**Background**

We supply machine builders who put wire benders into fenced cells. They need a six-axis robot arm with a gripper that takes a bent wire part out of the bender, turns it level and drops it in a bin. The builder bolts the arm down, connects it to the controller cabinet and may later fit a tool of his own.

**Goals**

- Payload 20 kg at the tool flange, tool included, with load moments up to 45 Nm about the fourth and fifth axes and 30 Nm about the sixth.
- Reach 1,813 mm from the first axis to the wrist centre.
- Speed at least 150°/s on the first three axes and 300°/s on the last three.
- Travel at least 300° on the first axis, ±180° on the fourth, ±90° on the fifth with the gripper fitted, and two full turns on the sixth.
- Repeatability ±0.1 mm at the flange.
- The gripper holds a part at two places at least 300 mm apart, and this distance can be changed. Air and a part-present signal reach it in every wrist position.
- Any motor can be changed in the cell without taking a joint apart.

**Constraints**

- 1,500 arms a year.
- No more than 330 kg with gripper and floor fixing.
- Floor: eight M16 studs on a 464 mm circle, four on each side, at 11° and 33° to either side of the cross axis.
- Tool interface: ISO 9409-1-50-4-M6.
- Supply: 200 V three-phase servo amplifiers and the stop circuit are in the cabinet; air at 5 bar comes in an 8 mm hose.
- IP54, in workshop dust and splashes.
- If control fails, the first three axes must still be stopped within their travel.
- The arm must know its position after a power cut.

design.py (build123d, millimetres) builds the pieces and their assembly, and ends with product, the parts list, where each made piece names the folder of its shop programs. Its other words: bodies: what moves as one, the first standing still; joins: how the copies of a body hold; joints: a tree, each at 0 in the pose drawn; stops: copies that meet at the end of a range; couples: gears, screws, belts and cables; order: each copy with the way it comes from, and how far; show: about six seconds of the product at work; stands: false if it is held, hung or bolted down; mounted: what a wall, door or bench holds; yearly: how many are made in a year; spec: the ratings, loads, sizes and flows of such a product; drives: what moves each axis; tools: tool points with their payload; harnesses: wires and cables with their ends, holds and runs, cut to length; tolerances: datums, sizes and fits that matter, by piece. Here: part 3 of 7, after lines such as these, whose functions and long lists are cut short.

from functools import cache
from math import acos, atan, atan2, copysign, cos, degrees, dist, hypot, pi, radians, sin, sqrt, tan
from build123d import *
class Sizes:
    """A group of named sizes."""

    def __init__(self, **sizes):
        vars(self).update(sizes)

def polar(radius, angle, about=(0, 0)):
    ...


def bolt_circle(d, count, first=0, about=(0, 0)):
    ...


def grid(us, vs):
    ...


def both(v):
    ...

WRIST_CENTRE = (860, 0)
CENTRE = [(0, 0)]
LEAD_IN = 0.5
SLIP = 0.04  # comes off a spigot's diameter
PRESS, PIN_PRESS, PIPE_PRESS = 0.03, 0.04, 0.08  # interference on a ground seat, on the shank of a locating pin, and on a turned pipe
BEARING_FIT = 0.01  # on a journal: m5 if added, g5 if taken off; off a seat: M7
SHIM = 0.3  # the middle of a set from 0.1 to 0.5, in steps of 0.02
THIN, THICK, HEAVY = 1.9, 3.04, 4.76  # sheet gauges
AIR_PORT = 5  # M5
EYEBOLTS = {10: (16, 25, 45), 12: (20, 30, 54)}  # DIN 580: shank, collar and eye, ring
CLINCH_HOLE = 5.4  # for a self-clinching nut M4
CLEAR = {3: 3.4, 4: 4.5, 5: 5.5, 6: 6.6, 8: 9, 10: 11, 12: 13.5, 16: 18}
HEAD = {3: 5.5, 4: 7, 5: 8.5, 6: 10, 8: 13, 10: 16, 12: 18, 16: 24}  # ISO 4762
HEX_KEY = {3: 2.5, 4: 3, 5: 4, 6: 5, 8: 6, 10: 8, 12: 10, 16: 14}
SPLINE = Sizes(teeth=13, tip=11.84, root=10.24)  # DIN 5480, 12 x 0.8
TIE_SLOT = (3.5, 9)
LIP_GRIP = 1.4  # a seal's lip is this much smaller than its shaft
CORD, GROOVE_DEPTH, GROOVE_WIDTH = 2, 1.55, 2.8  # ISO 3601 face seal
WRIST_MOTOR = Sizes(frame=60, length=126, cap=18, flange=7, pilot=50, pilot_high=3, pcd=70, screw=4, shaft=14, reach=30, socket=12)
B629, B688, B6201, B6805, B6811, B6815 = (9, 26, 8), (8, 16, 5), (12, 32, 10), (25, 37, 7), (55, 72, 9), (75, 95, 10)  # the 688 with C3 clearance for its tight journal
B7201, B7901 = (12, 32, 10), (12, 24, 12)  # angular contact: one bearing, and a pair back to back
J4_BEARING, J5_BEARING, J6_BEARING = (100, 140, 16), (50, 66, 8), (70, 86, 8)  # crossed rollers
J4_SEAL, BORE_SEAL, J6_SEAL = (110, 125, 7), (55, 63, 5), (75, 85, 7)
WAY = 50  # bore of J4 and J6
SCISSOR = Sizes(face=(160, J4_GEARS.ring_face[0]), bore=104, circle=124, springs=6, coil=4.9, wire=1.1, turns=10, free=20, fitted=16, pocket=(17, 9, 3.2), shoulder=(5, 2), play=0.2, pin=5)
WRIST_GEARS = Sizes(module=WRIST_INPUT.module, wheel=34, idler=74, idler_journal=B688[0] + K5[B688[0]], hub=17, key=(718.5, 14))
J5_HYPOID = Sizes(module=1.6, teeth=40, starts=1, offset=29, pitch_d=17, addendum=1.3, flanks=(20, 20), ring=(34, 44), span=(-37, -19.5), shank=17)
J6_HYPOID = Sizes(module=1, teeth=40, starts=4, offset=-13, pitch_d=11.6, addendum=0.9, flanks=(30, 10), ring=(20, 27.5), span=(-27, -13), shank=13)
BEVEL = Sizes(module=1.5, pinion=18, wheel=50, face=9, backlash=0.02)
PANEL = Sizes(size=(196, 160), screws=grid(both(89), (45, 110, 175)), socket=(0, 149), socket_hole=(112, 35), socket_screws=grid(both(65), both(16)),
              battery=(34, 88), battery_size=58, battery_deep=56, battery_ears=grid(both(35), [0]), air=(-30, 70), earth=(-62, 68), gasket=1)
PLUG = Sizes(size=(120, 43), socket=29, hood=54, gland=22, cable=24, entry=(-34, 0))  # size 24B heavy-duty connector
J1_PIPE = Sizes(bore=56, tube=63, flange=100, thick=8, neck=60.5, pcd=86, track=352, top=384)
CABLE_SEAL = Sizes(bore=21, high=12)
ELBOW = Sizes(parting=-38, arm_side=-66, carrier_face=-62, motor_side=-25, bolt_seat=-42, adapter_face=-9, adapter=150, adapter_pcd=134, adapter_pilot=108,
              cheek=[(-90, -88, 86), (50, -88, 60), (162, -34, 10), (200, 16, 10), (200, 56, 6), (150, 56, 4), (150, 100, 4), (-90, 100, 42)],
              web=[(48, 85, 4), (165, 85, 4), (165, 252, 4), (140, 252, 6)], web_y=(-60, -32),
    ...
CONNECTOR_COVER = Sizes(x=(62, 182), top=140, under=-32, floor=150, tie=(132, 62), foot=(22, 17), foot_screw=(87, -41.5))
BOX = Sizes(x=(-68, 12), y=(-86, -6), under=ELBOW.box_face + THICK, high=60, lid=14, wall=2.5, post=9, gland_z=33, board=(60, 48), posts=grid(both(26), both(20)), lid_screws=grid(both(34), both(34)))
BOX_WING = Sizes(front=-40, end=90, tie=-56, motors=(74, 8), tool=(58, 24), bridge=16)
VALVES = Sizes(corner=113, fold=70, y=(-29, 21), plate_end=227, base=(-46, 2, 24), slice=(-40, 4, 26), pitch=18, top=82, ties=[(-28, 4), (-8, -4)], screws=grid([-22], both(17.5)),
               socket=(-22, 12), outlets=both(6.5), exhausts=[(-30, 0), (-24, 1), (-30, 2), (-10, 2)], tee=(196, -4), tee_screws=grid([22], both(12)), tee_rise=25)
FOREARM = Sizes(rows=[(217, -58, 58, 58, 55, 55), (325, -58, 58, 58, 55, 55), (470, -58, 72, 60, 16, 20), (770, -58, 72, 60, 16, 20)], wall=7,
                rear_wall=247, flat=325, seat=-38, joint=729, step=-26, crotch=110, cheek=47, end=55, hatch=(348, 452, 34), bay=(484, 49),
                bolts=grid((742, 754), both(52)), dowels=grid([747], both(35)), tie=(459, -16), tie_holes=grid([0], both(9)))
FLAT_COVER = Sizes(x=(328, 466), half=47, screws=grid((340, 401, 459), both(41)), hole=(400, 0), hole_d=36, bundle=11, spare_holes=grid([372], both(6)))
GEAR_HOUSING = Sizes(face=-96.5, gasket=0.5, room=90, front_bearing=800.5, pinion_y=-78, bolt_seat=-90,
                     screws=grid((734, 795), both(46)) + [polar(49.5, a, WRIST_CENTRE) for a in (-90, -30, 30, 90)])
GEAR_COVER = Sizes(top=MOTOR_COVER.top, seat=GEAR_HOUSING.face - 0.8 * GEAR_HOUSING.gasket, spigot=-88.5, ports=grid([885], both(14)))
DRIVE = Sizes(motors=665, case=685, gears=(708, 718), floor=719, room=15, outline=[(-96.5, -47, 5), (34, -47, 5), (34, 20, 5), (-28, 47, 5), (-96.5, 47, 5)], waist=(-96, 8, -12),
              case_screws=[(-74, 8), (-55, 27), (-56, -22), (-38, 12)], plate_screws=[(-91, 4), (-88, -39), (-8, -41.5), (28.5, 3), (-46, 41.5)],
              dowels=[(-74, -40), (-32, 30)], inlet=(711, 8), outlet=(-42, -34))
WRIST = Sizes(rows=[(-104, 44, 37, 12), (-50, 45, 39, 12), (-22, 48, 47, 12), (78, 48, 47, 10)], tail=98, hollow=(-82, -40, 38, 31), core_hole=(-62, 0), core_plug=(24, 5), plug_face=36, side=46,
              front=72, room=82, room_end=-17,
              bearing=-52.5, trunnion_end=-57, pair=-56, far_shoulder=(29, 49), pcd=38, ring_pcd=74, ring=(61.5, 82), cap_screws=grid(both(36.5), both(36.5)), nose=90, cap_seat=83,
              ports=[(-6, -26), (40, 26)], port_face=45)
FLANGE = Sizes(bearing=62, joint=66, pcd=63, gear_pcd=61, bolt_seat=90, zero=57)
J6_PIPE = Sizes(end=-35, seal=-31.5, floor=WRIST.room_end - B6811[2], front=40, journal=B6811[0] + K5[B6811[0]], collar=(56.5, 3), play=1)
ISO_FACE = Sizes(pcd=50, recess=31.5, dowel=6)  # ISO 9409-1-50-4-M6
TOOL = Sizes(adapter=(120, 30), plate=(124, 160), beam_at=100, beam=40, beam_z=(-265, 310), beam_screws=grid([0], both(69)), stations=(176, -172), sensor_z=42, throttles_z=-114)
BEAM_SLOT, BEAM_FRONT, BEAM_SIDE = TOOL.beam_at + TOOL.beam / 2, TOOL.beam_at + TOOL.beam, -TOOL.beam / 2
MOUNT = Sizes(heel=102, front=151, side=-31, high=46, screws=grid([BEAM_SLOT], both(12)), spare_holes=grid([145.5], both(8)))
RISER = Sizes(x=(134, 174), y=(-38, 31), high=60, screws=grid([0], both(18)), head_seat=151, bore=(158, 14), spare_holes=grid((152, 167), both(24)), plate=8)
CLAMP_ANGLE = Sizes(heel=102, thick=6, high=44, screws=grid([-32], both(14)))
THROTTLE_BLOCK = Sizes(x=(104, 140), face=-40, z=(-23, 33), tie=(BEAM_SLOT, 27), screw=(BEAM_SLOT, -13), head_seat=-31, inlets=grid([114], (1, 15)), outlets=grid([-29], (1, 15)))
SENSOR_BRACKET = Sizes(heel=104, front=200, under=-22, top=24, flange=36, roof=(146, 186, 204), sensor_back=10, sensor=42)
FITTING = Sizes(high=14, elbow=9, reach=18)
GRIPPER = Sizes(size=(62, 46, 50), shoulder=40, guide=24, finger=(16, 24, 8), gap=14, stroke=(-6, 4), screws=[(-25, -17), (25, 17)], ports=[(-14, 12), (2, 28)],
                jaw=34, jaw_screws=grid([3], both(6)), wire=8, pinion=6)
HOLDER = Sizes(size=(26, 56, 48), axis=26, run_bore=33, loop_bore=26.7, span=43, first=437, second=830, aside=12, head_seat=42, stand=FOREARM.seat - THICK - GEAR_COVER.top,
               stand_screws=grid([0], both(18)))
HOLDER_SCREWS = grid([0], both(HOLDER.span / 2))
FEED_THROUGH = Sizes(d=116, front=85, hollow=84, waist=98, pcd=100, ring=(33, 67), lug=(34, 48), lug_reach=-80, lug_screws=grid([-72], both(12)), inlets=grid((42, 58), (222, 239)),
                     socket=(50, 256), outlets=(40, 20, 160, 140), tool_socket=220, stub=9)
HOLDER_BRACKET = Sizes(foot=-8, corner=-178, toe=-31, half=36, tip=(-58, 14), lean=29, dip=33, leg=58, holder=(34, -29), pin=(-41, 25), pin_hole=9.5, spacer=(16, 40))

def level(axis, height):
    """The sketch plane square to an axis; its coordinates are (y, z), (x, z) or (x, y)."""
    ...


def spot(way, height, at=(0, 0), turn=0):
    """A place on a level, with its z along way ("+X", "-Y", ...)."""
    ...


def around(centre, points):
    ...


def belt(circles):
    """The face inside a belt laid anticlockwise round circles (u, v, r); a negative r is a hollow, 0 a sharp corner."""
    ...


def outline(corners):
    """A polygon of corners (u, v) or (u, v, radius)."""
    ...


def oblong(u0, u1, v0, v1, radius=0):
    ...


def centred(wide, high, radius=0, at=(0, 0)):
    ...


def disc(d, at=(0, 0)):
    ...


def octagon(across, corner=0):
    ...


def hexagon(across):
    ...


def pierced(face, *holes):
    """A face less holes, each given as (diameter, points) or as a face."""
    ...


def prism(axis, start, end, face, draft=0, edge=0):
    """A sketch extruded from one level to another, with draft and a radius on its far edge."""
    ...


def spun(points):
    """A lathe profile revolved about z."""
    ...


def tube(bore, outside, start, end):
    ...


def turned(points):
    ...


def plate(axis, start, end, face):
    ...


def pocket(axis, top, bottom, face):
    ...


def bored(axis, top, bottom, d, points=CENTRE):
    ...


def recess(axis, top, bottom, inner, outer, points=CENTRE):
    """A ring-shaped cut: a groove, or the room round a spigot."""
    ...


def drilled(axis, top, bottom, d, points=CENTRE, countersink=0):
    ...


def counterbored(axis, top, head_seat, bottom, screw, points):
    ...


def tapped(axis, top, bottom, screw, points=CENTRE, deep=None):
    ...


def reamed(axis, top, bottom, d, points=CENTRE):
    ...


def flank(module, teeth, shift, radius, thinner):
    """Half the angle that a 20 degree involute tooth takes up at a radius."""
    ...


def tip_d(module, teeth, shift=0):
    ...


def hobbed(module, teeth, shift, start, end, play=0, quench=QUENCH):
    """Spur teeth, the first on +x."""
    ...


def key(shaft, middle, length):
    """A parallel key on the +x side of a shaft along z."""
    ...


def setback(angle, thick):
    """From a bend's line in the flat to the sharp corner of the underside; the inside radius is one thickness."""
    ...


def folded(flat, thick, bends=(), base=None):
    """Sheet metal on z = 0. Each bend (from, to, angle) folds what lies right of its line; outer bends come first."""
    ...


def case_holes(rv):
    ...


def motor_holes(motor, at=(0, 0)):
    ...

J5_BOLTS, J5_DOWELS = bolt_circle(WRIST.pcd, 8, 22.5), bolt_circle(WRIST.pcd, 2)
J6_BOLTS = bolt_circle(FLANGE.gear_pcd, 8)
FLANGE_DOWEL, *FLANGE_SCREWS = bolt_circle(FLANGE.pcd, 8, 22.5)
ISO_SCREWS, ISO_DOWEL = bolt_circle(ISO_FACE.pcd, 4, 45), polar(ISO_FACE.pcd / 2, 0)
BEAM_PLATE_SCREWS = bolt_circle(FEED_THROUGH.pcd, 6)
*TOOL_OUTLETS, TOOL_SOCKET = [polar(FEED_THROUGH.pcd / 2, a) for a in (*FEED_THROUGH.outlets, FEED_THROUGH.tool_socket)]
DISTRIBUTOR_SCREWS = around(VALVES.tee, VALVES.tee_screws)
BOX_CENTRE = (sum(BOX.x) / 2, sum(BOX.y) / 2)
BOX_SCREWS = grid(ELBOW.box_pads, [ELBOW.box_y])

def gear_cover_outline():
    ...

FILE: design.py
def make_connector_cover():
    """Wall and floor round the J3 motor's plugs; a foot on the floor props it against the casing."""
    c, (rear, front), (wide, long) = CONNECTOR_COVER, CONNECTOR_COVER.x, CONNECTOR_COVER.foot
    line = c.under + setback(90, THIN)

    def across(y):
        return line + setback(90, THIN) - (ELBOW.side + THIN - y)

    edge, ankle = line - c.floor, across(ELBOW.motor_side + THIN) + setback(-90, THIN)
    heel = ankle + setback(-90, THIN)
    left, right = (c.foot_screw[0] + aside for aside in both(wide / 2))
    flat = outline([(rear + 66, c.top, 8), (rear, 70, 8), (rear, edge, 6), (left, edge, 6), (left, heel - long, 6), (right, heel - long, 6), (right, edge, 6), (front - 40, edge, 8),
                    (front, line - 70, 8), (front, c.top, 8)])
    slots = [centred(*TIE_SLOT[::-1], 1, (c.tie[0], across(c.tie[1] + aside))) for aside in both(12)]
    screws = ELBOW.cover_screws + [(c.foot_screw[0], heel + c.foot_screw[1] - c.under)]
    with BuildPart() as piece:
        folded(pierced(flat, (CLEAR[5], screws), *slots), THIN, [((left, ankle), (right, ankle), -90), ((rear, line), (front, line), 90)], base=(120, 40))
    return piece.part


def make_box_plate():
    """Carries the junction box; its wing takes the ties of the bundles that pass through J4."""
    w, front = BOX_WING, ELBOW.box_pads[1] + 12
    flat = outline([(BOX.x[0], BOX.y[0], 5), (front, BOX.y[0], 5), (front, BOX.y[1], 5), (w.front, BOX.y[1], 8), (w.front, w.end, 5), (BOX.x[0], w.end, 5)])
    slots = [centred(*TIE_SLOT[::-1], 1, (w.tie, y)) for y in sorted({lane + aside for lane in w.motors + w.tool for aside in both(w.bridge / 2)})]
    with BuildPart() as piece:
        folded(pierced(flat, (CLEAR[6], BOX_SCREWS), *slots), THICK)
    return piece.part


def make_valve_bracket():
    v, to_corner = VALVES, setback(VALVES.fold, THICK)
    line = v.corner + to_corner
    flange = line + to_corner
    flat = oblong(flange + v.base[0], v.plate_end, *v.y, 5)
    nuts = DISTRIBUTOR_SCREWS + around((flange, v.tee[1]), v.screws)
    with BuildPart() as piece:
        folded(pierced(flat, (CLEAR[6], ELBOW.valve_screws), (CLINCH_HOLE, nuts)), THICK, [((line, v.y[1]), (line, v.y[0]), -v.fold)], base=(135, 0))
    return piece.part


def make_flat_cover():
    c = FLAT_COVER
    with BuildPart() as piece:
        folded(pierced(oblong(*c.x, *both(c.half), 6), (CLEAR[4], c.screws), (c.hole_d, [c.hole]), (3.5, c.spare_holes), (CLEAR[5], around((HOLDER.first, 0), HOLDER.stand_screws))), THICK)
    return piece.part


def make_gear_cover_gasket():
    g = GEAR_HOUSING
    with BuildPart() as piece:
        folded(pierced(gear_cover_outline(), (CLEAR[4], g.screws), (g.room + 1, [WRIST_CENTRE])), g.gasket)
    return piece.part


# ================================================================ gripper and dress pack
def make_holder_stand():
    half, high = HOLDER.size[1] / 2, HOLDER.stand
    with BuildPart() as piece:
        plate("X", *both(HOLDER.size[0] / 2), outline([(-half - 4, 0, 2), (half + 4, 0, 2), (half, high, 2), (-half, high, 2)]))
        tapped("Z", high, high - 10, 5, HOLDER_SCREWS)
        tapped("Z", 0, 11, 5, HOLDER.stand_screws)
    return piece.part


def make_tool_adapter():
    (d, thick), spigot = TOOL.adapter, WAY - SLIP
    with BuildPart() as piece:
        turned([(20, -3), (spigot, -3, LEAD_IN), (spigot, 0), (d, 0, 6), (d, thick, LEAD_IN), (ISO_FACE.recess, thick, LEAD_IN), (ISO_FACE.recess, thick - 6), (20, thick - 6)])
        counterbored("Z", thick, 16, 0, 5, FLANGE_SCREWS)
        tapped("Z", thick, thick - 15, 6, ISO_SCREWS)
        reamed("Z", thick, thick - 9, ISO_FACE.dowel, [ISO_DOWEL])
        reamed("Z", 0, 7, 5, [FLANGE_DOWEL])
        recess("Z", thick, 8, 80, 100)
    return piece.part


def make_beam_plate():
    rear, front = FEED_THROUGH.front, TOOL.beam_at
    with BuildPart() as piece:
        half, long = (size / 2 for size in TOOL.plate)
        side = [(half, -38, 6), (half, 38, 6), (24, long, 6)]
        plate("X", rear, front, outline(side + [(-24, long, 6)] + [(-y, -z, r) for y, z, r in side] + [(24, -long, 6)]))
        counterbored("X", front, front - 7, rear, 6, BEAM_PLATE_SCREWS)
        drilled("X", front, rear, CLEAR[8], TOOL.beam_screws)
        drilled("X", front, rear, 10, [*TOOL_OUTLETS, TOOL_SOCKET])
        bored("X", rear, front - 3, FEED_THROUGH.hollow - 4)
    return piece.part


def beam_section():
    """40 x 40 profile with four 8 mm slots."""
    half = TOOL.beam / 2
    lip = [(half, 4.1), (half - 4.5, 4.1), (half - 4.5, 10), (half - 7.5, 10), (half - 12.3, 5.2)]
    side = [(half, 2 - half)] + [(x, -y) for x, y in lip] + lip[::-1] + [(half, half - 2)]
    return [polar(hypot(x, y), degrees(atan2(y, x)) + turn) for turn in (0, 90, 180, 270) for x, y in side]


BEAM_CORE = 6.8


def make_beam():
    with BuildPart() as piece:
        extrude(level("Z", TOOL.beam_z[0]) * pierced(outline(beam_section()), (BEAM_CORE, CENTRE)), TOOL.beam_z[1] - TOOL.beam_z[0], dir=(0, 0, 1))
    return piece.part


def make_torque_arm_spacer():
    """Bridges the tool adapter, from the holder bracket to the lug of the feed-through's ring"""
    rear, front, screws = HOLDER_BRACKET.foot + THICK, FEED_THROUGH.lug[0], FEED_THROUGH.lug_screws
    with BuildPart() as piece:
        plate("Y", FEED_THROUGH.lug_reach, FEED_THROUGH.lug_reach + HOLDER_BRACKET.spacer[0], oblong(rear, front, *both(HOLDER_BRACKET.spacer[1] / 2), 2))
        tapped("X", rear, rear + 12, 5, screws)
        tapped("X", front, front - 13, 5, screws)
    return piece.part


def make_gripper_mount():
    """An angle round the beam's corner, for the upper gripper."""
    m = MOUNT
    with BuildPart() as piece:
        plate("Z", *both(m.high / 2), oblong(m.heel, m.front, m.side, -m.side, 2))
        pocket("X", m.heel, BEAM_FRONT, oblong(BEAM_SIDE, 70, *both(m.high), 10))
        drilled("Y", m.side, BEAM_SIDE, CLEAR[8], m.screws)
        tapped("Y", m.side, m.side + 8, 4, m.spare_holes)
        tapped("X", m.front, BEAM_FRONT - 2, 5, GRIPPER.screws)
    return piece.part


def make_riser_block():
    """Stands on the beam's front and carries the lower gripper."""
    r, (rear, front), (near, far) = RISER, RISER.x, RISER.y
    with BuildPart() as piece:
        plate("X", rear, front, oblong(near, far, *both(r.high / 2), 3))
        pocket("X", rear, BEAM_FRONT, oblong(BEAM_SIDE, far + 20, *both(r.high), 10))
        tapped("X", rear, rear + 11, 5, CLAMP_ANGLE.screws)
        counterbored("X", front, r.head_seat, BEAM_FRONT, 8, r.screws)
        tapped("X", front, front - 13, 5, GRIPPER.screws)
        bored("Y", near, near + 20, r.bore[1], [(r.bore[0], 0)])
        tapped("Y", near, near + 6, 4, r.spare_holes)
    return piece.part


def make_gripper_plate():
    r = RISER
    with BuildPart() as piece:
        plate("X", r.x[1], r.x[1] + r.plate, centred(GRIPPER.size[0] + 6, r.high - 4, 5))
        drilled("X", r.x[1] + r.plate, r.x[1], CLEAR[5], GRIPPER.screws)
    return piece.part


def make_clamp_angle():
    """Draws the riser block against the beam's side."""
    a, front, near = CLAMP_ANGLE, RISER.x[0], RISER.y[0]
    with BuildPart() as piece:
        plate("Y", near, BEAM_SIDE, oblong(a.heel, front, *both(a.high / 2), 2))
        pocket("Y", near, BEAM_SIDE - a.thick, oblong(a.heel - 20, front - a.thick, *both(a.high), 10))
        drilled("Y", BEAM_SIDE - a.thick, BEAM_SIDE, CLEAR[8], [(BEAM_SLOT, 0)])
        drilled("X", front, front - a.thick, CLEAR[5], a.screws)
    return piece.part


def make_throttle_block():
    """Two air ways for the lower gripper: each enters by a throttle on the side and leaves by a fitting in front."""
    b, (rear, front) = THROTTLE_BLOCK, THROTTLE_BLOCK.x
    with BuildPart() as piece:
        plate("Y", BEAM_SIDE, b.face, oblong(rear, front, *b.z, 2))
        drilled("Y", b.face, BEAM_SIDE, 5, [b.tie])  # for a cable tie, which comes back up the beam's slot
        counterbored("Y", b.face, b.head_seat, BEAM_SIDE, 8, [b.screw])
        tapped("Y", b.face, b.face + 6, AIR_PORT, b.inlets, b.outlets[0][0] - b.face + 3)
        tapped("X", front, front - 6, AIR_PORT, b.outlets, front - b.inlets[0][0] + 3)
    return piece.part


def make_jaw():
    (thick, wide, _), high, wire = GRIPPER.finger, GRIPPER.jaw, GRIPPER.wire
    inner, notch, blade = -thick / 2, high - 10, 7
    with BuildPart() as piece:
        plate("Y", *both(wide / 2), outline([(inner, 0), (-inner, 0), (-inner, high), (inner, high), (inner, notch + 7), (inner + 3.5, notch, wire), (inner, notch - 7)]))
        pocket("Z", high, 10, oblong(inner + blade, 24, *both(wide), 10))
        drilled("Z", 10, 0, CLEAR[4], GRIPPER.jaw_screws)
    return piece.part


def make_sensor_bracket():
    """A gusset on the beam's side, with a flange for the sensor and a roof over its plug."""
    b, (start, end, nose), to_corner = SENSOR_BRACKET, SENSOR_BRACKET.roof, setback(-90, THICK)
    line, ridge = b.front - to_corner, b.top - to_corner
    eaves, edge = ridge - 9, ridge + b.flange
    flat = outline([(b.heel, -11, 4), (BEAM_FRONT - 6, -11, 6), (start + 6, b.under, 6), (line + b.flange, b.under, 4), (line + b.flange, eaves, 4), (end, eaves, 2), (end, ridge + 7, 2),
                    (nose, ridge + 7, 3), (nose, edge, 4), (start, edge, 4), (start, eaves, 2), (b.heel, eaves, 4)])
    with BuildPart() as piece:
        folded(pierced(flat, (CLEAR[8], [(BEAM_SLOT, 0)]), (12.4, [(line - to_corner - BEAM_SIDE, 0)])), THICK,
               [((line, b.under), (line, eaves), -90), ((end, ridge), (start, ridge), -90)], base=(160, 0))
    return piece.part


def make_holder_bracket():
    """Torque arm of the rotary feed-through: its foot sits on a pin of the wrist, and its leg carries the conduit's end."""
    b, (low, high) = HOLDER_BRACKET, HOLDER_BRACKET.tip
    heel = b.corner + setback(90 + b.lean, THICK)
    leg = heel + setback(90 + b.lean, THICK)
    arm = outline([(b.toe, -b.half, 5), (b.toe, b.half, 5), (heel + 14, high, 20), (leg - b.leg, high, 6), (leg - b.leg, low, 6), (heel + 14, low, 20)])
    screws = bolt_circle(HOLDER.span, 2, 90 + b.dip, (leg - b.holder[0], b.holder[1]))
    with BuildPart() as piece:
        folded(pierced(arm, (J6_SEAL[0] + 5, CENTRE), (b.pin_hole, [b.pin]), (CLEAR[5], screws + FEED_THROUGH.lug_screws)), THICK,
               [((heel, high), (heel, low), 90 + b.lean)], base=(-110, 0))
    return piece.part


def make_terminal_board():
    with BuildPart() as piece:
        extrude(pierced(centred(*BOX.board), (3.2, BOX.posts)), 1.6, dir=(0, 0, 1))
    return piece.part


# ================================================================ bought parts
@cache
def screw(size, length):
    """ISO 4762."""
    with BuildPart() as part:
        add(spun([(0, -length), (size, -length, size / 20), (size, 0), (HEAD[size], 0), (HEAD[size], size, size / 10), (0, size)]))
        add(prism("Z", size, size * 0.45, hexagon(HEX_KEY[size])), mode=Mode.SUBTRACT)
    return part.part


@cache
def sunk_screw(length):
    """ISO 10642 M3."""
    with BuildPart() as part:
        add(spun([(0, -length), (3, -length, 0.3), (3, -1.86), (6.72, 0), (0, 0)]))
        add(prism("Z", 0, -1.3, hexagon(2)), mode=Mode.SUBTRACT)
    return part.part


@cache
def set_screw(size):
    """ISO 4026, as long as it is thick."""
    with BuildPart() as part:
        add(spun([(0, -size), (size, -size, 0.6), (size, 0), (0, 0)]))
        add(prism("Z", 0, -0.4 * size, hexagon(size / 2)), mode=Mode.SUBTRACT)
    return part.part


@cache
def shoulder_screw():
    """M4 with a low head; its shoulder stands on z = 0."""
    d, high = SCISSOR.shoulder
    with BuildPart() as part:
        add(spun([(0, -5), (4, -5, 0.4), (4, 0), (d, 0), (d, high), (9, high), (9, high + 2, 0.3), (0, high + 2)]))
        add(prism("Z", high + 2, high, hexagon(2.5)), mode=Mode.SUBTRACT)
    return part.part


@cache
def scissor_spring():
    s, high = SCISSOR, SCISSOR.fitted - SCISSOR.wire
    coil = Edge.make_helix(high / s.turns, high, s.coil / 2, center=(0, 0, -high / 2))
    return Solid.sweep(Plane(coil @ 0, z_dir=coil % 0) * disc(s.wire), Wire([coil]), is_frenet=True)


@cache
def clinch_nut():
    return spun([(4, -0.9), (CLINCH_HOLE, -0.9), (CLINCH_HOLE, 0), (7.9, 0), (7.9, 2), (4, 2)])


@cache
def nut(size, across, high):
    return prism("Z", 0, high, pierced(hexagon(across), (size, CENTRE)))


@cache
def plug(size, head):
    with BuildPart() as part:
        add(spun([(0, -10), (size, -10, 0.6), (size, 0), (head, 0), (head, 5, 1), (0, 5)]))
        add(prism("Z", 5, -2, hexagon(size / 2)), mode=Mode.SUBTRACT)
    return part.part


@cache
def dowel(d, length):
    lead = d / 10 if d > 6 else 0.4
    return spun([(0, 0), (d, 0, lead), (d, length, lead), (0, length)])


@cache
def diamond_pin(d, length):
    """Its free half bears along y only, so that the distance to the round dowel may vary."""
    land, lead, neck, shank = d / 8, d / 10, 0.75 * d, d + PIN_PRESS
    half, head = length / 2, length / 2 + d / 8
    with BuildPart() as part:
        add(spun([(0, 0), (shank, 0, lead), (shank, half), (neck, half), (neck, head), (d, head), (d, length, lead), (0, length)]))
        add([Rot(0, 0, turn) * prism("Z", half, length, outline([(land, -d / 2), (d, -d / 2), (d, d / 2), (land, d / 2), (0.4 * d, 0)])) for turn in (0, 180)], mode=Mode.SUBTRACT)
    return part.part


@cache
def core_plug():
    """DIN 443: the cup is larger than its hole, and springs in."""
    d, high = WRIST.core_plug[0] + 0.12, WRIST.core_plug[1]
    return spun([(0, -high), (d, -high, 1), (d, 0), (d - 2, 0), (d - 2, 1 - high, 0.5), (0, 1 - high)])


@cache
def washer(bore, outside, thick):
    return tube(bore, outside, 0, thick)


@cache
def loose_key(shaft, length):
    return key(shaft, 0, length)


@cache
def eyebolt(size):
    shank, eye, ring = EYEBOLTS[size]
    with BuildPart() as part:
        add(spun([(0, -shank), (size, -shank, 0.6), (size, 0), (eye, 0), (eye, 0.4 * size), (1.3 * size, 0.9 * size), (0, 0.9 * size)]))
        with Locations(Pos(0, 0, ring / 2 + 0.5) * Rot(0, 90, 0)):
            Torus((ring + eye) / 4, (ring - eye) / 4)
    return part.part


@cache
def o_ring(bore):
    return Solid.make_torus((bore + CORD) / 2, CORD / 2)


@cache
def inner_ring(bearing):
    bore, outside, wide = bearing
    shoulder = bore + 0.32 * (outside - bore)
    return spun([(bore, 0, 0.3), (shoulder, 0), (shoulder, wide), (bore, wide, 0.3)])


@cache
def outer_ring(bearing):
    bore, outside, wide = bearing
    inside = bore + 0.32 * (outside - bore) + 0.5
    return spun([(inside, 0), (outside, 0, 0.3), (outside, wide, 0.3), (inside, wide)])


def ball_row(bearing, play=0):
    bore, outside, wide = bearing
    return Solid.make_torus((bore + outside) / 4, 0.14 * (outside - bore) + play, Plane.XY.offset(wide / 2))


@cache
def floating_outer(bearing):
    """The outer ring of a bearing that floats in its seat, with the row of balls that holds it."""
    with BuildPart() as part:
        add([outer_ring(bearing), ball_row(bearing)])
    return part.part


@cache
def floating_inner(bearing):
    with BuildPart() as part:
        add(inner_ring(bearing))
        add(ball_row(bearing, 0.05), mode=Mode.SUBTRACT)
    return part.part


@cache
def roller_inner(bearing):
    """The inner ring of a crossed-roller bearing, with its row of rollers."""
    bore, outside, wide = bearing
    mean, mid, roller = (bore + outside) / 2, wide / 2, wide * 0.3
    return spun([(bore, 0, 0.3), (mean - 3, 0), (mean - 3, mid - roller + 1.5), (mean, mid - roller), (mean + 2 * roller, mid), (mean, mid + roller), (mean - 3, mid + roller - 1.5), (mean - 3, wide), (bore, wide, 0.3)])


@cache
def roller_outer(bearing):
    bore, outside, wide = bearing
    mean, mid, roller = (bore + outside) / 2, wide / 2, wide * 0.3 + 0.08
    return spun([(mean + 1, 0), (outside, 0, 0.3), (outside, wide, 0.3), (mean + 1, wide), (mean + 1, mid + roller - 0.5), (mean + 2 * roller, mid), (mean + 1, mid - roller + 0.5)])


@cache
def lip_seal(seal):
    bore, outside, wide = seal
    return spun([(bore + 1, 0), (outside, 0), (outside, wide), (outside - 2.4, wide), (outside - 2.4, 1.5), (bore + 3, 1.5), (bore + 3, wide - 1), (bore, wide - 1), (bore - LIP_GRIP, wide - 1.6), (bore, wide - 2.8)])


@cache
def buffer(stop):
    return spun([(stop.bore, 0), (stop.buffer, 0), (stop.buffer, stop.high, 1), (stop.bore, stop.high)])


# ---------------------------------------------------------------- servo motors: flange on z = 0, shaft toward +z, power socket on the +x side
def motor_levels(m):
    tail = m.cap - m.length
    return Sizes(tail=tail, room=0.84 * m.frame, gap=0.5 * m.frame, stack=(-0.52 * m.length, -m.flange - 6), brake=(tail + 7, -0.58 * m.length),
                 journal=m.shaft + 1, rim=tail - 0.45 * m.cap, power=tail + m.socket, signal=tail - 0.225 * m.cap, mouth=m.frame / 2 + 10)


def motor_sockets(m):
    """The mouths of the power and the encoder socket; a wrist motor's face the rear."""
    z = motor_levels(m)
    if m is WRIST_MOTOR:
        return spot("-Z", z.tail, (z.mouth + 1, 0)), spot("-Z", -m.length - 6)
    return spot("+X", z.mouth, (0, z.power)), spot("+X", z.mouth, (0, z.signal))


@cache
def motor_housing(m):
    z = motor_levels(m)
    with BuildPart() as part:
        add([prism("Z", -m.flange, 0, pierced(centred(m.frame, m.frame, m.frame / 14), (CLEAR[m.screw], motor_holes(m)))), prism("Z", 0, m.pilot_high, disc(m.pilot - SLIP))])
        add([prism("Z", z.stack[0], -m.flange, octagon(m.frame - 2, 3)), prism("Z", z.tail, z.stack[0], octagon(m.frame, 3))])
        if m is WRIST_MOTOR:
            add([prism("Z", z.tail + 10, z.tail + 28, oblong(m.frame / 3, z.mouth + 9, -8, 8, 3)), motor_sockets(m)[0] * prism("Z", -10, 0, disc(m.socket))])
        else:
            add(prism("X", m.frame / 3, z.mouth, disc(m.socket, (0, z.power))))
        add([prism("Z", z.brake[0], -m.flange - 2, disc(z.room)), prism("Z", z.tail + 1, 0, disc(2 * z.journal)), prism("Z", z.tail, m.pilot_high, disc(z.journal + 1))], mode=Mode.SUBTRACT)
    return part.part


@cache
def motor_winding(m):
    z = motor_levels(m)
    rear, front = z.stack
    return spun([(z.gap + 4, rear - 4), (z.room - 6, rear - 4), (z.room - 6, rear), (z.room, rear), (z.room, front - 4), (z.room - 6, front - 4), (z.room - 6, front), (z.gap + 4, front),
                 (z.gap + 4, front - 4), (z.gap, front - 4), (z.gap, rear), (z.gap + 4, rear)])


@cache
def motor_bearing(m):
    journal = motor_levels(m).journal
    return tube(journal + 0.06, 2 * journal, 0, 6)


@cache
def motor_brake(m):
    z = motor_levels(m)
    rear, front = z.brake
    bore, slot = z.journal + 6, 0.62 * m.frame
    return spun([(bore, rear), (z.room, rear), (z.room, front), (bore, front), (bore, front - 3), (slot, front - 3), (slot, front - 6.4), (bore, front - 6.4)])


@cache
def motor_rotor(m):
    """Shaft, key, magnets, brake disc and code disc."""
    z = motor_levels(m)
    collar, lining, code = z.journal + 3, z.brake[1] - 3.2, z.tail - 2
    with BuildPart() as part:
        add(spun([(0, code - 1.5), (0.4 * m.frame, code - 1.5), (0.4 * m.frame, code), (z.journal, code), (z.journal, z.brake[0] + 0.1), (collar, z.brake[0] + 0.1), (collar, lining - 3),
                  (0.6 * m.frame, lining - 3), (0.6 * m.frame, lining), (collar, lining), (collar, z.stack[0]), (z.gap - 1.2, z.stack[0]), (z.gap - 1.2, z.stack[1] - 4), (collar, z.stack[1] - 4),
                  (collar, -6.1), (z.journal, -6.1), (z.journal, m.pilot_high), (m.shaft, m.pilot_high), (m.shaft, m.reach, LEAD_IN), (0, m.reach)]))
        add(key(m.shaft, m.reach / 2 + 2, m.reach - 16))
        if m.shaft > 20:
            add(prism("Z", m.reach, m.reach - 22, disc(6)), mode=Mode.SUBTRACT)
    return part.part


@cache
def encoder_board(m):
    z = motor_levels(m)
    with BuildPart() as part:
        add([prism("Z", z.tail - 6.6, z.tail - 5, disc(0.56 * m.frame)), prism("Z", z.tail - 5, z.tail - 4, centred(6, 6, 0, (0.14 * m.frame, 0)))])
        add(prism("Z", z.tail - 8.2, z.tail - 6.6, centred(m.frame / 6, m.frame / 6)))
    return part.part


@cache
def encoder_cap(m):
    z, ribs = motor_levels(m), [polar(0.36 * m.frame, a) for a in (112.5, 202.5)]
    with BuildPart() as part:
        add([prism("Z", z.tail, z.rim, octagon(m.frame, 5), 2, 2), prism("Z", z.rim, -m.length, octagon(0.72 * m.frame, m.frame / 9), 12, m.frame / 30)])
        add([prism("Z", z.rim, 1 - m.length, disc(m.frame / 9, at), 2) for at in ribs])
        add(motor_sockets(m)[1] * (prism("Z", -7, 0, disc(8)) if m is WRIST_MOTOR else prism("Z", m.frame / 3 - z.mouth, 0, disc(0.36 * m.cap))))
        add(prism("Z", z.tail, 3 - m.length, disc(0.56 * m.frame)), mode=Mode.SUBTRACT)
        add([prism("Z", -m.length, 5 - m.length, disc(m.frame / 24, at)) for at in ribs], mode=Mode.SUBTRACT)
        for at in bolt_circle(0.9 * m.frame, 4, 67.5):  # sunk screw heads
            add([prism("Z", z.rim, z.rim + 4, pierced(disc(m.frame / 16, at), disc(m.frame / 22, at))), prism("Z", z.rim, z.rim + 2, Pos(*at) * hexagon(m.frame / 50))], mode=Mode.SUBTRACT)
    return part.part


# ---------------------------------------------------------------- cycloidal reducers: output face on z = 0, first crankshaft on +x
def crank_radius(rv):
    return rv.module * (rv.sun + rv.planet) / 2


def crank_points(rv):
    return bolt_circle(2 * crank_radius(rv), 3)


def pillar_points(rv):
    return bolt_circle(2 * rv.pillar[0], 3, 60)


RV_BEARING_WIDTH = 9


def rv_bearing_levels(rv):
    return rv.discs[0] - RV_BEARING_WIDTH, rv.discs[1]


@cache
def rv_case(rv):
    """The case with its flange and its ring of pins."""
    race, body = rv.pin_circle + 4, rv.body - SLIP
    with BuildPart() as part:
        add(spun([(race, rv.case[0]), (body, rv.case[0]), (body, rv.flange[0]), (rv.od, rv.flange[0]), (rv.od, rv.flange[1]), (body, rv.flange[1]), (body, rv.case[1], LEAD_IN), (race, rv.case[1]),
                  (race, rv.discs[1]), (rv.pin_circle, rv.discs[1]), (rv.pin_circle, rv.discs[0]), (race, rv.discs[0])]))
        add([prism("Z", *rv.discs, disc(rv.pin, at)) for at in bolt_circle(rv.pin_circle, rv.pins)])
        add([prism("Z", *rv.flange, disc(CLEAR[rv.screw], at)) for at in case_holes(rv)], mode=Mode.SUBTRACT)
    return part.part


@cache
def rv_carrier(rv):
    """Output flange, three pillars and hold flange."""
    low, high = rv.discs
    grooves = [[(rv.hub, z + 2), (rv.hub - 5, z + 4.5), (rv.hub, z + 7)] for z in rv_bearing_levels(rv)]
    with BuildPart() as part:
        add(spun([(rv.bore, 0), (rv.carrier - SLIP, 0, LEAD_IN), (rv.carrier - SLIP, rv.case[0] - 1), (rv.hub, rv.case[0] - 1), *grooves[0], (rv.hub, low), (rv.bore, low)]))
        add([prism("Z", low, high, disc(rv.pillar[1], at)) for at in pillar_points(rv)])
        add(spun([(rv.bore, high), (rv.hub, high), *grooves[1], (rv.hub, rv.height), (rv.bore, rv.height)]))
        add([prism("Z", low - 10, rv.height, disc(rv.cam / 2 + 0.08, at)) for at in crank_points(rv)], mode=Mode.SUBTRACT)
        add([prism("Z", 0, low - 1, disc(rv.out_screw, at)) for at in rv.out_holes], mode=Mode.SUBTRACT)
        if rv.seat:
            add([prism("Z", rv.height - B6815[2], rv.height, disc(rv.seat)), prism("Z", rv.height - B6815[2] - LEAD_IN, rv.height, disc(88))], mode=Mode.SUBTRACT)
    return part.part


@cache
def rv_bearing(rv):
    """An angular-contact main bearing, whose balls run in the carrier."""
    bore, wide = rv.hub + 0.2, RV_BEARING_WIDTH
    return spun([(bore, 0), (rv.pin_circle + 4, 0), (rv.pin_circle + 4, wide), (bore, wide), (bore, 7), (bore - 5, 4.5), (bore, 2)])


@cache
def rv_crank(rv):
    """A crankshaft with two cams, half a turn apart, and its spur gear."""
    low, high = rv.discs
    middle, gear = (low + high) / 2, rv.height + 2
    with BuildPart() as part:
        add([prism("Z", low - 9.8, gear, disc(rv.cam / 2)), prism("Z", gear, gear + rv.face, disc(tip_d(rv.module, rv.planet, -rv.shift)))])
        add([prism("Z", low + 0.1, middle - 0.4, disc(rv.cam, (rv.throw, 0))), prism("Z", middle + 0.4, high - 0.1, disc(rv.cam, (-rv.throw, 0)))])
        hobbed(rv.module, rv.planet, -rv.shift, gear, gear + rv.face, quench=0)
    return part.part


@cache
def rv_disc(rv, side):
    """A disc with one lobe fewer than the case has pins; side 1 is the lower, -1 the upper."""
    radius, steps, points = rv.pin_circle / 2, 10 * (rv.pins - 1), []
    for k in range(steps):
        angle = 360 * k / steps
        centre = Vector(polar(radius, angle)) - Vector(polar(rv.throw, rv.pins * angle))
        outward = (Vector(polar(radius, angle)) - Vector(polar(rv.throw * rv.pins, rv.pins * angle))).normalized()
        points.append((centre - outward * (rv.pin / 2 + 0.12)) * side)
    lobes = Face(Wire([Edge.make_spline((points + points[:1])[k:k + 11]) for k in range(0, steps, 10)]))
    face = pierced(lobes, (rv.bore + 4, CENTRE), (rv.cam + 0.08, crank_points(rv)), (rv.pillar[1] + 2 * rv.throw + 1, pillar_points(rv)))
    middle = sum(rv.discs) / 2
    return prism("Z", middle - side * 0.15, rv.discs[side < 0] + side * 0.15, face)


# ---------------------------------------------------------------- hypoid and bevel sets; z counts from the wrist centre
TIP_ROOM = 0.25
J5_RING_HUB = SHIM - WRIST.trunnion_end
J6_RING_HUB = SHIM - WRIST.pair
J6_RING_SEAT = 77
PINION_TAIL = DRIVE.gears[0] - 7


def pitch_level(h):
    return -GEAR_HOUSING.pinion_y - h.pitch_d / 2


def pinion_lead(h):
    return -copysign(pi * h.module * h.starts, h.offset)


def flank_turn(h, side, radius, along, play=0):
    """The angle about a pinion's axis at which its rear (-1) or front (1) flank has that radius and place."""
    half = pi * h.module / 4 + play - (radius - h.pitch_d / 2) * tan(radians(h.flanks[side > 0]))
    return 360 * (along - side * half) / pinion_lead(h)


def hypoid_gap(h, radius, depth):
    """The angles between which the turning pinion sweeps the ring, at a radius and a depth under the pitch level."""
    swept, below = [], h.pitch_d / 2 + depth
    half = sqrt((h.pitch_d / 2 + h.addendum + 2 * TIP_ROOM) ** 2 - below ** 2)
    for aside in (half * k / 40 for k in range(-40, 41)):
        across = h.offset + aside
        if abs(across) < radius:
            along = -sqrt(radius ** 2 - across ** 2)
            turns = [degrees(atan2(aside, below)) - flank_turn(h, side, hypot(aside, below), along, 0.01) for side in both(1)]
            swept += [degrees(atan2(across, along)) + turn * h.starts / h.teeth for turn in turns]
    return min(swept), max(swept)

def hypoid_teeth(h):
    radii = [h.ring[0] - 0.3 + (h.ring[1] - h.ring[0] + 0.6) * k / 4 for k in range(5)]
    sections = []
    for depth in [-h.addendum - 0.1 + (2 * h.addendum + 0.1 + TIP_ROOM) * k / 3 for k in range(4)]:
        left, right = zip(*[[Vector(*polar(r, angle), pitch_level(h) - depth) for angle in hypoid_gap(h, r, depth)] for r in radii])
        sections.append(Wire([Edge.make_spline(list(left)), Edge.make_line(left[-1], right[-1]), Edge.make_spline(list(right[::-1])), Edge.make_line(right[0], left[0])]))
    gap = Solid.make_loft(sections)
    add([Rot(0, 0, 360 * k / h.teeth) * gap for k in range(h.teeth)], mode=Mode.SUBTRACT)


def spline(play=0):
    tooth = [(SPLINE.root, -0.33), (SPLINE.tip, -0.13), (SPLINE.tip, 0.13), (SPLINE.root, 0.33)]
    return outline([polar(d / 2 + play, 360 * (k + share) / SPLINE.teeth) for k in range(SPLINE.teeth) for d, share in tooth])


@cache
def j5_hypoid_ring():
    h, hub, clamp, back, web = J5_HYPOID, J5_RING_HUB, J5_BEARING[2] - WRIST.bearing + SHIM, 64, 67.5
    inner, outer, face = 2 * h.ring[0], 2 * h.ring[1], pitch_level(h) + h.addendum
    with BuildPart() as part:
        add(spun([(20, hub), (J5_BEARING[0], hub, 0.3), (J5_BEARING[0], clamp), (55, clamp), (55, back), (outer, back), (outer, face), (inner, face), (inner, web), (46, web), (46, hub + 4), (20, hub + 4)]))
        add(tube(20, B7901[1] - 0.2, J6_RING_HUB, hub))  # clamps the outer rings of the bevel pinion's bearings
        add([prism("Z", hub, hub + 4, disc(d, at)) for d, points in ((CLEAR[4], J5_BOLTS), (4, J5_DOWELS[:1])) for at in points], mode=Mode.SUBTRACT)
        add(prism("Z", hub, hub + 4, belt([(*at, 2) for at in around(J5_DOWELS[1], grid(both(0.5), [0]))])), mode=Mode.SUBTRACT)  # a slot for the second dowel
        hypoid_teeth(h)
    return part.part


@cache
def j6_hypoid_ring():
    h, hub, back, web = J6_HYPOID, J6_RING_HUB, 68, 70.8
    inner, outer, face = 2 * h.ring[0], 2 * h.ring[1], pitch_level(h) + h.addendum
    with BuildPart() as part:
        add(spun([(0, hub), (18, hub, 1), (18, back - 2), (40, back - 2), (45, back), (outer, back), (outer, face), (inner, face), (inner, web), (18, web), (18, J6_RING_SEAT), (0, J6_RING_SEAT)]))
        add(prism("Z", hub, J6_RING_SEAT, spline(0.005)), mode=Mode.SUBTRACT)
        hypoid_teeth(h)
    return part.part


@cache
def hypoid_pinion(h):
    """Along z as it lies in the forearm, with the ring on its +x side."""
    shoulder, journal, (start, end) = GEAR_HOUSING.front_bearing + B7201[2], B7201[0] + BEARING_FIT, h.span
    root, top, seat_d = h.pitch_d / 2 - h.addendum - TIP_ROOM, h.pitch_d / 2 + h.addendum, B7201[0] - BEARING_FIT
    radii, hand = [root + (top - root) * k / 6 for k in range(7)], copysign(1, pinion_lead(h))
    flanks = [[(r, flank_turn(h, side, r, start) + 360 * k / h.starts) for r in run] for k in range(h.starts + 1) for side, run in ((hand, radii), (-hand, radii[::-1]))]
    edges = []
    for this, after in zip(flanks[:-2], flanks[1:]):
        (r, a), (_, b) = this[-1], after[0]
        edges += [Edge.make_spline([Vector(polar(*p)) for p in this]), Edge.make_three_point_arc(*[polar(r, angle) for angle in (a, (a + b) / 2, b)])]
    head = Solid.extrude_linear_with_rotation(Face(Wire(edges)), (0, 0, 0), (0, 0, end - start), 360 * (end - start) / pinion_lead(h))
    with BuildPart() as part:
        neck = [(WRIST_GEARS.hub, shoulder + 2), (h.shank, shoulder + 4)] if h.shank < WRIST_GEARS.hub else []
        add(spun([(0, PINION_TAIL), (10, PINION_TAIL, LEAD_IN), (10, DRIVE.gears[0] + 1), (seat_d, DRIVE.gears[0] + 1), (seat_d, FOREARM.joint + 1), (journal, FOREARM.joint + 1),
                  (journal, shoulder), (WRIST_GEARS.hub, shoulder), *neck, (h.shank, WRIST_CENTRE[0] + start), (0, WRIST_CENTRE[0] + start)]))
        add(Pos(0, 0, WRIST_CENTRE[0] + start) * head)
        add(key(B7201[0], *WRIST_GEARS.key), mode=Mode.SUBTRACT)
    return part.part


def bevel_rim(teeth, mate):
    """Cone angle, and the corners of the toothed rim from toe root over the tips to heel root."""
    cone, m = degrees(atan2(teeth, mate)), BEVEL.module
    heel = Vector(m * teeth / 2, m * mate / 2)
    tips, roots = (heel + Vector(polar(h * m, -cone)) for h in (1, -1.5))
    toe = 1 - BEVEL.face / heel.length
    return cone, [(2 * p.X, p.Y) for p in (roots * toe, tips * toe, tips, roots)]


def bevel_teeth(teeth, mate):
    cone, m = bevel_rim(teeth, mate)[0], BEVEL.module
    virtual = teeth / cos(radians(cone))
    pitch = m * virtual / 2
    side = [polar(pitch + h * m, 180 / virtual - flank(m, virtual, 0, pitch + h * m, BEVEL.backlash / 2 / m)) for h in (-1.25, -0.6, -0.3, 0, 0.35, 0.7, 1.2)]
    back = Plane((m * teeth / 2, 0, m * mate / 2), x_dir=(cos(radians(cone)), 0, -sin(radians(cone))), z_dir=(sin(radians(cone)), 0, cos(radians(cone))))
    corners = [back.from_local_coords((x - pitch, y)) for x, y in side + [(x, -y) for x, y in side[::-1]]]
    toe, heel = ([p * f for p in corners] for f in (0.76, 1.02))
    sides = [[toe[k - 1], toe[k], heel[k], heel[k - 1]] for k in range(len(corners))]
    gap = Solid(Shell([Face(Wire.make_polygon(loop)) for loop in (toe, heel, *sides)]))
    add([Rot(0, 0, (k + 0.5) * 360 / teeth) * gap for k in range(teeth)], mode=Mode.SUBTRACT)


@cache
def bevel_pinion():
    rim = bevel_rim(BEVEL.pinion, BEVEL.wheel)[1]
    end, step, journal = -WRIST.pair, -GEAR_COVER.spigot, B629[0] - BEARING_FIT / 2
    with BuildPart() as part:
        add(spun([(0, rim[0][1]), *rim, (15, rim[-1][1]), (15, end - B7901[2]), (B7901[0], end - B7901[2]), (B7901[0], end - LEAD_IN), (10, end - LEAD_IN), (10, step),
                  (journal, step), (journal, step + B629[2], LEAD_IN), (0, step + B629[2])]))
        add(prism("Z", end - LEAD_IN, J6_RING_SEAT - 1, spline()))
        bevel_teeth(BEVEL.pinion, BEVEL.wheel)
    return part.part


@cache
def bevel_wheel():
    rim, shoulder, nose = bevel_rim(BEVEL.wheel, BEVEL.pinion)[1], FLANGE.bearing - SHIM, FLANGE.joint - SHIM
    with BuildPart() as part:
        add(spun([(BORE_SEAL[0], rim[0][1], LEAD_IN), *rim, (rim[-1][0], 20), (64, 24), (64, 46), (75, 50), (75, shoulder), (J6_BEARING[0], shoulder), (J6_BEARING[0], nose, 0.3), (WAY, nose),
                  (WAY, J6_PIPE.front), (BORE_SEAL[0], J6_PIPE.front)]))
        bevel_teeth(BEVEL.wheel, BEVEL.pinion)
        add([prism("Z", nose, FLANGE.joint - 13, disc(4, at)) for at in J6_BOLTS], mode=Mode.SUBTRACT)
    return part.part


# ---------------------------------------------------------------- electrical and pneumatic units
@cache
def panel_socket():
    """Bulkhead housing with its insert and two locking levers."""
    (long, wide), high = PLUG.size, PLUG.socket
    with BuildPart() as part:
        add([prism("Z", 0, 4, pierced(centred(long + 20, wide, 4), (CLEAR[4], PANEL.socket_screws))), prism("Z", 4, high, centred(long, wide, 6)), prism("Z", -12, 0, centred(long - 9, wide - 9, 3))])
        add([prism("Y", -11, 11, centred(5, 26, 1, (x, high))) for x in both(long / 2 + 2.5)])
        add(prism("X", *both(long), disc(5.2, (0, high + 7))), mode=Mode.SUBTRACT)
        add(prism("Z", high, 14, centred(long - 9, wide - 9, 3)), mode=Mode.SUBTRACT)
        add([prism("Z", 14, 23, disc(1.6, at)) for at in grid(range(-48, 49, 12), (-10, 0, 10))])
    return part.part


@cache
def plug_hood():
    p = PLUG
    with BuildPart() as part:
        add([prism("Z", 0, p.hood, centred(*p.size, 6), edge=3), prism("Z", -5, 0, centred(p.size[0] - 9.2, p.size[1] - 9.2, 3)), prism("X", *both(p.size[0] / 2 + 6), disc(5, (0, 7)))])
        add([prism("Z", p.hood, p.hood + 12, Pos(*p.entry) * hexagon(34)), prism("Z", p.hood, p.hood + p.gland, disc(32, p.entry), edge=3)])
    return part.part


CELL_POINTS = grid(both(13.6), both(13.6))


@cache
def battery_case():
    p = PANEL
    with BuildPart() as part:
        add([prism("Z", 0, p.battery_deep - 3, centred(p.battery_size, p.battery_size, 10)), prism("Z", 0, 5, pierced(centred(82, 14, 6), (CLEAR[4], p.battery_ears)))])
        add([prism("Z", 3, p.battery_deep, disc(26.4, at)) for at in CELL_POINTS] + [prism("Z", p.battery_deep - 13, p.battery_deep, disc(4))], mode=Mode.SUBTRACT)
        add(prism("Z", 0, -6, disc(9)))
    return part.part


@cache
def battery_lid():
    return prism("Z", 0, 3, pierced(centred(PANEL.battery_size, PANEL.battery_size, 10), (CLEAR[4], CENTRE)), edge=1.5)


@cache
def cell():
    """IEC R14."""
    return spun([(0, 0), (26, 0), (26, 48.5), (7, 48.5), (7, 50), (0, 50)])


@cache
def air_inlet():
    with BuildPart() as part:
        add([prism("Z", 0, 6, hexagon(17)), prism("Z", -16, 18, disc(12))])
        add(prism("Z", -16, 18, disc(6)), mode=Mode.SUBTRACT)
    return part.part


BOX_SIZE = BOX.x[1] - BOX.x[0]
GLANDS = [("+X", (0, BOX.gland_z), 5.2), ("+Y", (-14, BOX.gland_z), 3.9), ("+Y", (12, BOX.gland_z), 3.9)]


@cache
def junction_box():
    b, top = BOX, BOX.high - BOX.lid
    with BuildPart() as part:
        add(prism("Z", 0, top, centred(BOX_SIZE, BOX_SIZE, 5)))
        add(prism("Z", b.wall, top, centred(BOX_SIZE - 2 * b.wall, BOX_SIZE - 2 * b.wall, 3)), mode=Mode.SUBTRACT)
        add([prism("Z", 0, top, disc(9, at)) for at in b.lid_screws] + [prism("Z", 0, b.wall + b.post, disc(7, at)) for at in b.posts])
        add([prism("Z", top - 10, top, disc(4, at)) for at in b.lid_screws] + [prism("Z", b.wall, b.wall + b.post, disc(3, at)) for at in b.posts], mode=Mode.SUBTRACT)
        add([prism("Z", 0, b.wall, disc(CLEAR[6], (x - BOX_CENTRE[0], y - BOX_CENTRE[1]))) for x, y in BOX_SCREWS], mode=Mode.SUBTRACT)
        add([prism(way[1], BOX_SIZE / 2 - b.wall - 1, BOX_SIZE / 2, disc(12, at)) for way, at, _ in GLANDS], mode=Mode.SUBTRACT)
    return part.part


@cache
def junction_box_lid():
    b = BOX
    with BuildPart() as part:
        add(prism("Z", 0, b.lid, centred(BOX_SIZE, BOX_SIZE, 5), 1, 2))
        chamfer(part.edges().group_by(Axis.Z)[0], 0.8)
        add(prism("Z", 0, b.lid - b.wall, octagon(BOX_SIZE - 3 * b.wall)), mode=Mode.SUBTRACT)
        add([Pos(*at) * spun([(0, 0), (CLEAR[4], 0), (CLEAR[4], 8), (7.5, 8), (7.5, b.lid), (0, b.lid)]) for at in b.lid_screws], mode=Mode.SUBTRACT)
    return part.part


@cache
def gland(cable):
    with BuildPart() as part:
        add([prism("Z", 0, 4, hexagon(16)), spun([(0, -5), (12, -5), (12, 6), (17, 6), (17, 16), (12, 21), (0, 21)])])
        add(prism("Z", -5, 21, disc(cable)), mode=Mode.SUBTRACT)
    return part.part


def valve_level(k):
    """The middle of a slice of the stack."""
    return VALVES.base[2] + (k + 0.5) * VALVES.pitch


VALVE_FEEDS = [(0, valve_level(k)) for k in range(3)]
VALVE_OUTLETS = [(y, valve_level(k)) for k in (2, 0) for y in VALVES.outlets]
VALVE_EXHAUSTS = [(x, valve_level(k)) for x, k in VALVES.exhausts]
PILOT_EXHAUST = [(0, valve_level(1))]
VALVE_WIDTH = VALVES.y[1] - VALVES.y[0]
TEE_PORTS = [Pos(0, y, 20) * Rot(0, VALVES.tee_rise - 90, 0) * Pos(0, 0, 22) for y in (-14, 0, 14)]


@cache
def valve_block():
    """The foot of the stack, with the socket for its solenoids."""
    v, (rear, front, high) = VALVES, VALVES.base
    with BuildPart() as part:
        add(prism("Z", 0, high, pierced(oblong(rear, front, *both(VALVE_WIDTH / 2), 4), (CLEAR[4], v.screws)), edge=1))
        add(prism("Y", VALVE_WIDTH / 2, VALVE_WIDTH / 2 + 8, disc(9, v.socket)))
        add([prism("Z", high, high - 10, disc(3, at)) for at in v.ties], mode=Mode.SUBTRACT)
    return part.part


@cache
def valve_stack():
    """Two 5/2 valves, the plate for their pilot air between them, and the end plate."""
    v, (rear, front, wide) = VALVES, VALVES.slice
    with BuildPart() as part:
        add(prism("Z", v.base[2], v.top, oblong(rear + 1.5, front - 1.5, *both(wide / 2 - 1.5), 2), edge=1))
        add([prism("Z", valve_level(k) - v.pitch / 2 + 1, valve_level(k) + v.pitch / 2 - 1, oblong(rear, front, *both(wide / 2), 1)) for k in range(3)])
        add([prism("Z", v.base[2], v.top, disc(CLEAR[3], at)) for at in v.ties], mode=Mode.SUBTRACT)
        add([prism("X", front, front - 6, disc(AIR_PORT, at)) for at in VALVE_FEEDS] + [prism("X", rear, rear + 6, disc(AIR_PORT, at)) for at in VALVE_OUTLETS + PILOT_EXHAUST], mode=Mode.SUBTRACT)
        add([prism("Y", -wide / 2, 6 - wide / 2, disc(AIR_PORT, at)) for at in VALVE_EXHAUSTS], mode=Mode.SUBTRACT)
    return part.part


@cache
def silencer():
    with BuildPart() as part:
        add([prism("Z", 0, 5, hexagon(11)), spun([(0, -5), (AIR_PORT, -5, 0.4), (AIR_PORT, 5), (10.5, 5), (8, 21, 1), (0, 21)])])
    return part.part


@cache
def fitting(hose_d):
    """A straight push-in fitting with its release ring."""
    high, body = FITTING.high, hose_d + 5
    with BuildPart() as part:
        add([prism("Z", 0, 5, hexagon(body + 1)), spun([(0, -4), (AIR_PORT, -4, 0.4), (AIR_PORT, 5), (body, 5), (body, high - 3, 0.5), (hose_d + 2, high - 3), (hose_d + 2, high - 1.5),
                                                        (body, high - 1.5), (body, high), (0, high)])])
        add(prism("Z", -4, high, disc(2.5)), mode=Mode.SUBTRACT)
    return part.part


@cache
def throttle():
    """A one-way flow control valve: a needle with its lock nut, and a swivelling push-in elbow along x."""
    f = FITTING
    with BuildPart() as part:
        add([spun([(0, -4), (AIR_PORT, -4, 0.4), (AIR_PORT, 0), (10, 0), (10, 15, 0.5), (3, 15), (3, 22), (7, 22), (7, 26, 0.5), (0, 26)]), prism("Z", 15, 19, hexagon(8))])
        add(spot("+X", 0, (0, f.elbow)) * spun([(0, 0), (9, 0), (9, f.reach - 3, 0.5), (6, f.reach - 3), (6, f.reach - 1.5), (9, f.reach - 1.5), (9, f.reach), (0, f.reach)]))
        add([prism("Z", -4, f.elbow + 2, disc(2.5)), prism("X", 0, f.reach, disc(2, (0, f.elbow)))], mode=Mode.SUBTRACT)
    return part.part


@cache
def distributor():
    with BuildPart() as part:
        add([prism("Z", 0, 34, centred(24, 46, 8), 2, 5), prism("Z", 0, 5, pierced(oblong(0, 28, -18, 18, 5), (CLEAR[4], VALVES.tee_screws)))])
        add([port * prism("Z", 0, -20, disc(11)) for port in TEE_PORTS] + [prism("Y", 0, 33, disc(14, (0, 14)))])
    return part.part


@cache
def grommet():
    hole, bore = FLAT_COVER.hole_d, FLAT_COVER.bundle
    return spun([(bore, -3, 3), (hole + 6, -3), (hole + 6, 0), (hole, 0), (hole, THICK), (hole + 8, THICK), (hole + 8, THICK + 5, 3), (bore, THICK + 5, 2)])


@cache
def cable_seal():
    s = CABLE_SEAL
    return spun([(s.bore, 0, 1), (J1_PIPE.bore, 0), (J1_PIPE.bore, s.high, 1), (s.bore, s.high, 3)])


@cache
def conduit_holder(rear_bore, front_bore):
    """A split holder for conduit that runs along its x: each half holds the conduit by one rib and lets it turn."""
    (long, wide, high), h = HOLDER.size, HOLDER
    with BuildPart() as part:
        add(prism("X", *both(long / 2), outline([(-wide / 2, 0, 2), (wide / 2, 0, 2), (wide / 2, high, 6), (-wide / 2, high, 6)])))
        add([prism("X", 0, x, disc(bore, (0, h.axis))) for x, bore in zip(both(long / 2), (rear_bore, front_bore))], mode=Mode.SUBTRACT)
        add([Pos(*at) * spun([(0, 0), (CLEAR[5], 0), (CLEAR[5], h.head_seat), (9.5, h.head_seat), (9.5, high), (0, high)]) for at in HOLDER_SCREWS], mode=Mode.SUBTRACT)
        add([prism("X", *both(long / 2), centred(3, 1, 0, (y, h.axis))) for y in both(wide / 2)], mode=Mode.SUBTRACT)
    return part.part


RING_PORTS = [spot("+X", x, turn=angle) * Pos(FEED_THROUGH.d / 2 + FEED_THROUGH.stub, 0) for x, angle in (*FEED_THROUGH.inlets, FEED_THROUGH.socket)]
OUTLET_MOUTH = TOOL.beam_at + 4


@cache
def feed_through_rotor():
    """Its rear face is ISO 9409-1-50-4-M6."""
    f, rear, spigot = FEED_THROUGH, TOOL.adapter[1], ISO_FACE.recess - SLIP
    near, far = f.ring[0] - 0.1, f.ring[1] + 0.1
    with BuildPart() as part:
        add(spot("+X", 0) * spun([(20, rear - 5), (spigot, rear - 5, LEAD_IN), (spigot, rear), (f.d - 6, rear), (f.d - 6, near), (f.waist, near), (f.waist, far), (f.d, far, 1), (f.d, f.front, 2),
                                  (f.hollow, f.front, LEAD_IN), (f.hollow, rear + 12), (20, rear + 12)]))
        add([prism("X", rear, rear + 12, disc(CLEAR[6], at)) for at in ISO_SCREWS] + [prism("X", rear, rear + 12, disc(ISO_FACE.dowel + SLIP, ISO_DOWEL))], mode=Mode.SUBTRACT)
        add([prism("X", f.front, f.front - 14, disc(6, at)) for at in BEAM_PLATE_SCREWS], mode=Mode.SUBTRACT)
        add([prism("X", f.front, OUTLET_MOUTH, disc(f.stub, at)) for at in (*TOOL_OUTLETS, TOOL_SOCKET)])
    return part.part


@cache
def feed_through_ring():
    """Its lug takes the torque arm."""
    f = FEED_THROUGH
    with BuildPart() as part:
        add(spot("+X", 0) * spun([(f.waist + 0.1, f.ring[0]), (f.d, f.ring[0], 1), (f.d, f.ring[1], 1), (f.waist + 0.1, f.ring[1])]))
        add(prism("X", *f.lug, pierced(oblong(f.lug_reach, -f.waist / 2 - 2, *both(HOLDER_BRACKET.spacer[1] / 2), 2), (CLEAR[5], f.lug_screws))))
        add([port * prism("X", 0, -f.stub - 2, disc(f.stub)) for port in RING_PORTS])
    return part.part


@cache
def slot_nut():
    """For the beam's 8 mm slot; z = 0 is the beam's face, and the slot runs along y."""
    with BuildPart() as part:
        side = [(3.9, -1), (3.9, -4.5), (8, -4.5), (8, -8), (5.5, -11)]
        add(prism("Y", -11, 11, outline(side + [(-x, z) for x, z in side[::-1]])))
        add(prism("Z", 0, -12, disc(8)), mode=Mode.SUBTRACT)
    return part.part


FINGER_AT = GRIPPER.gap / 2 + GRIPPER.finger[0] / 2
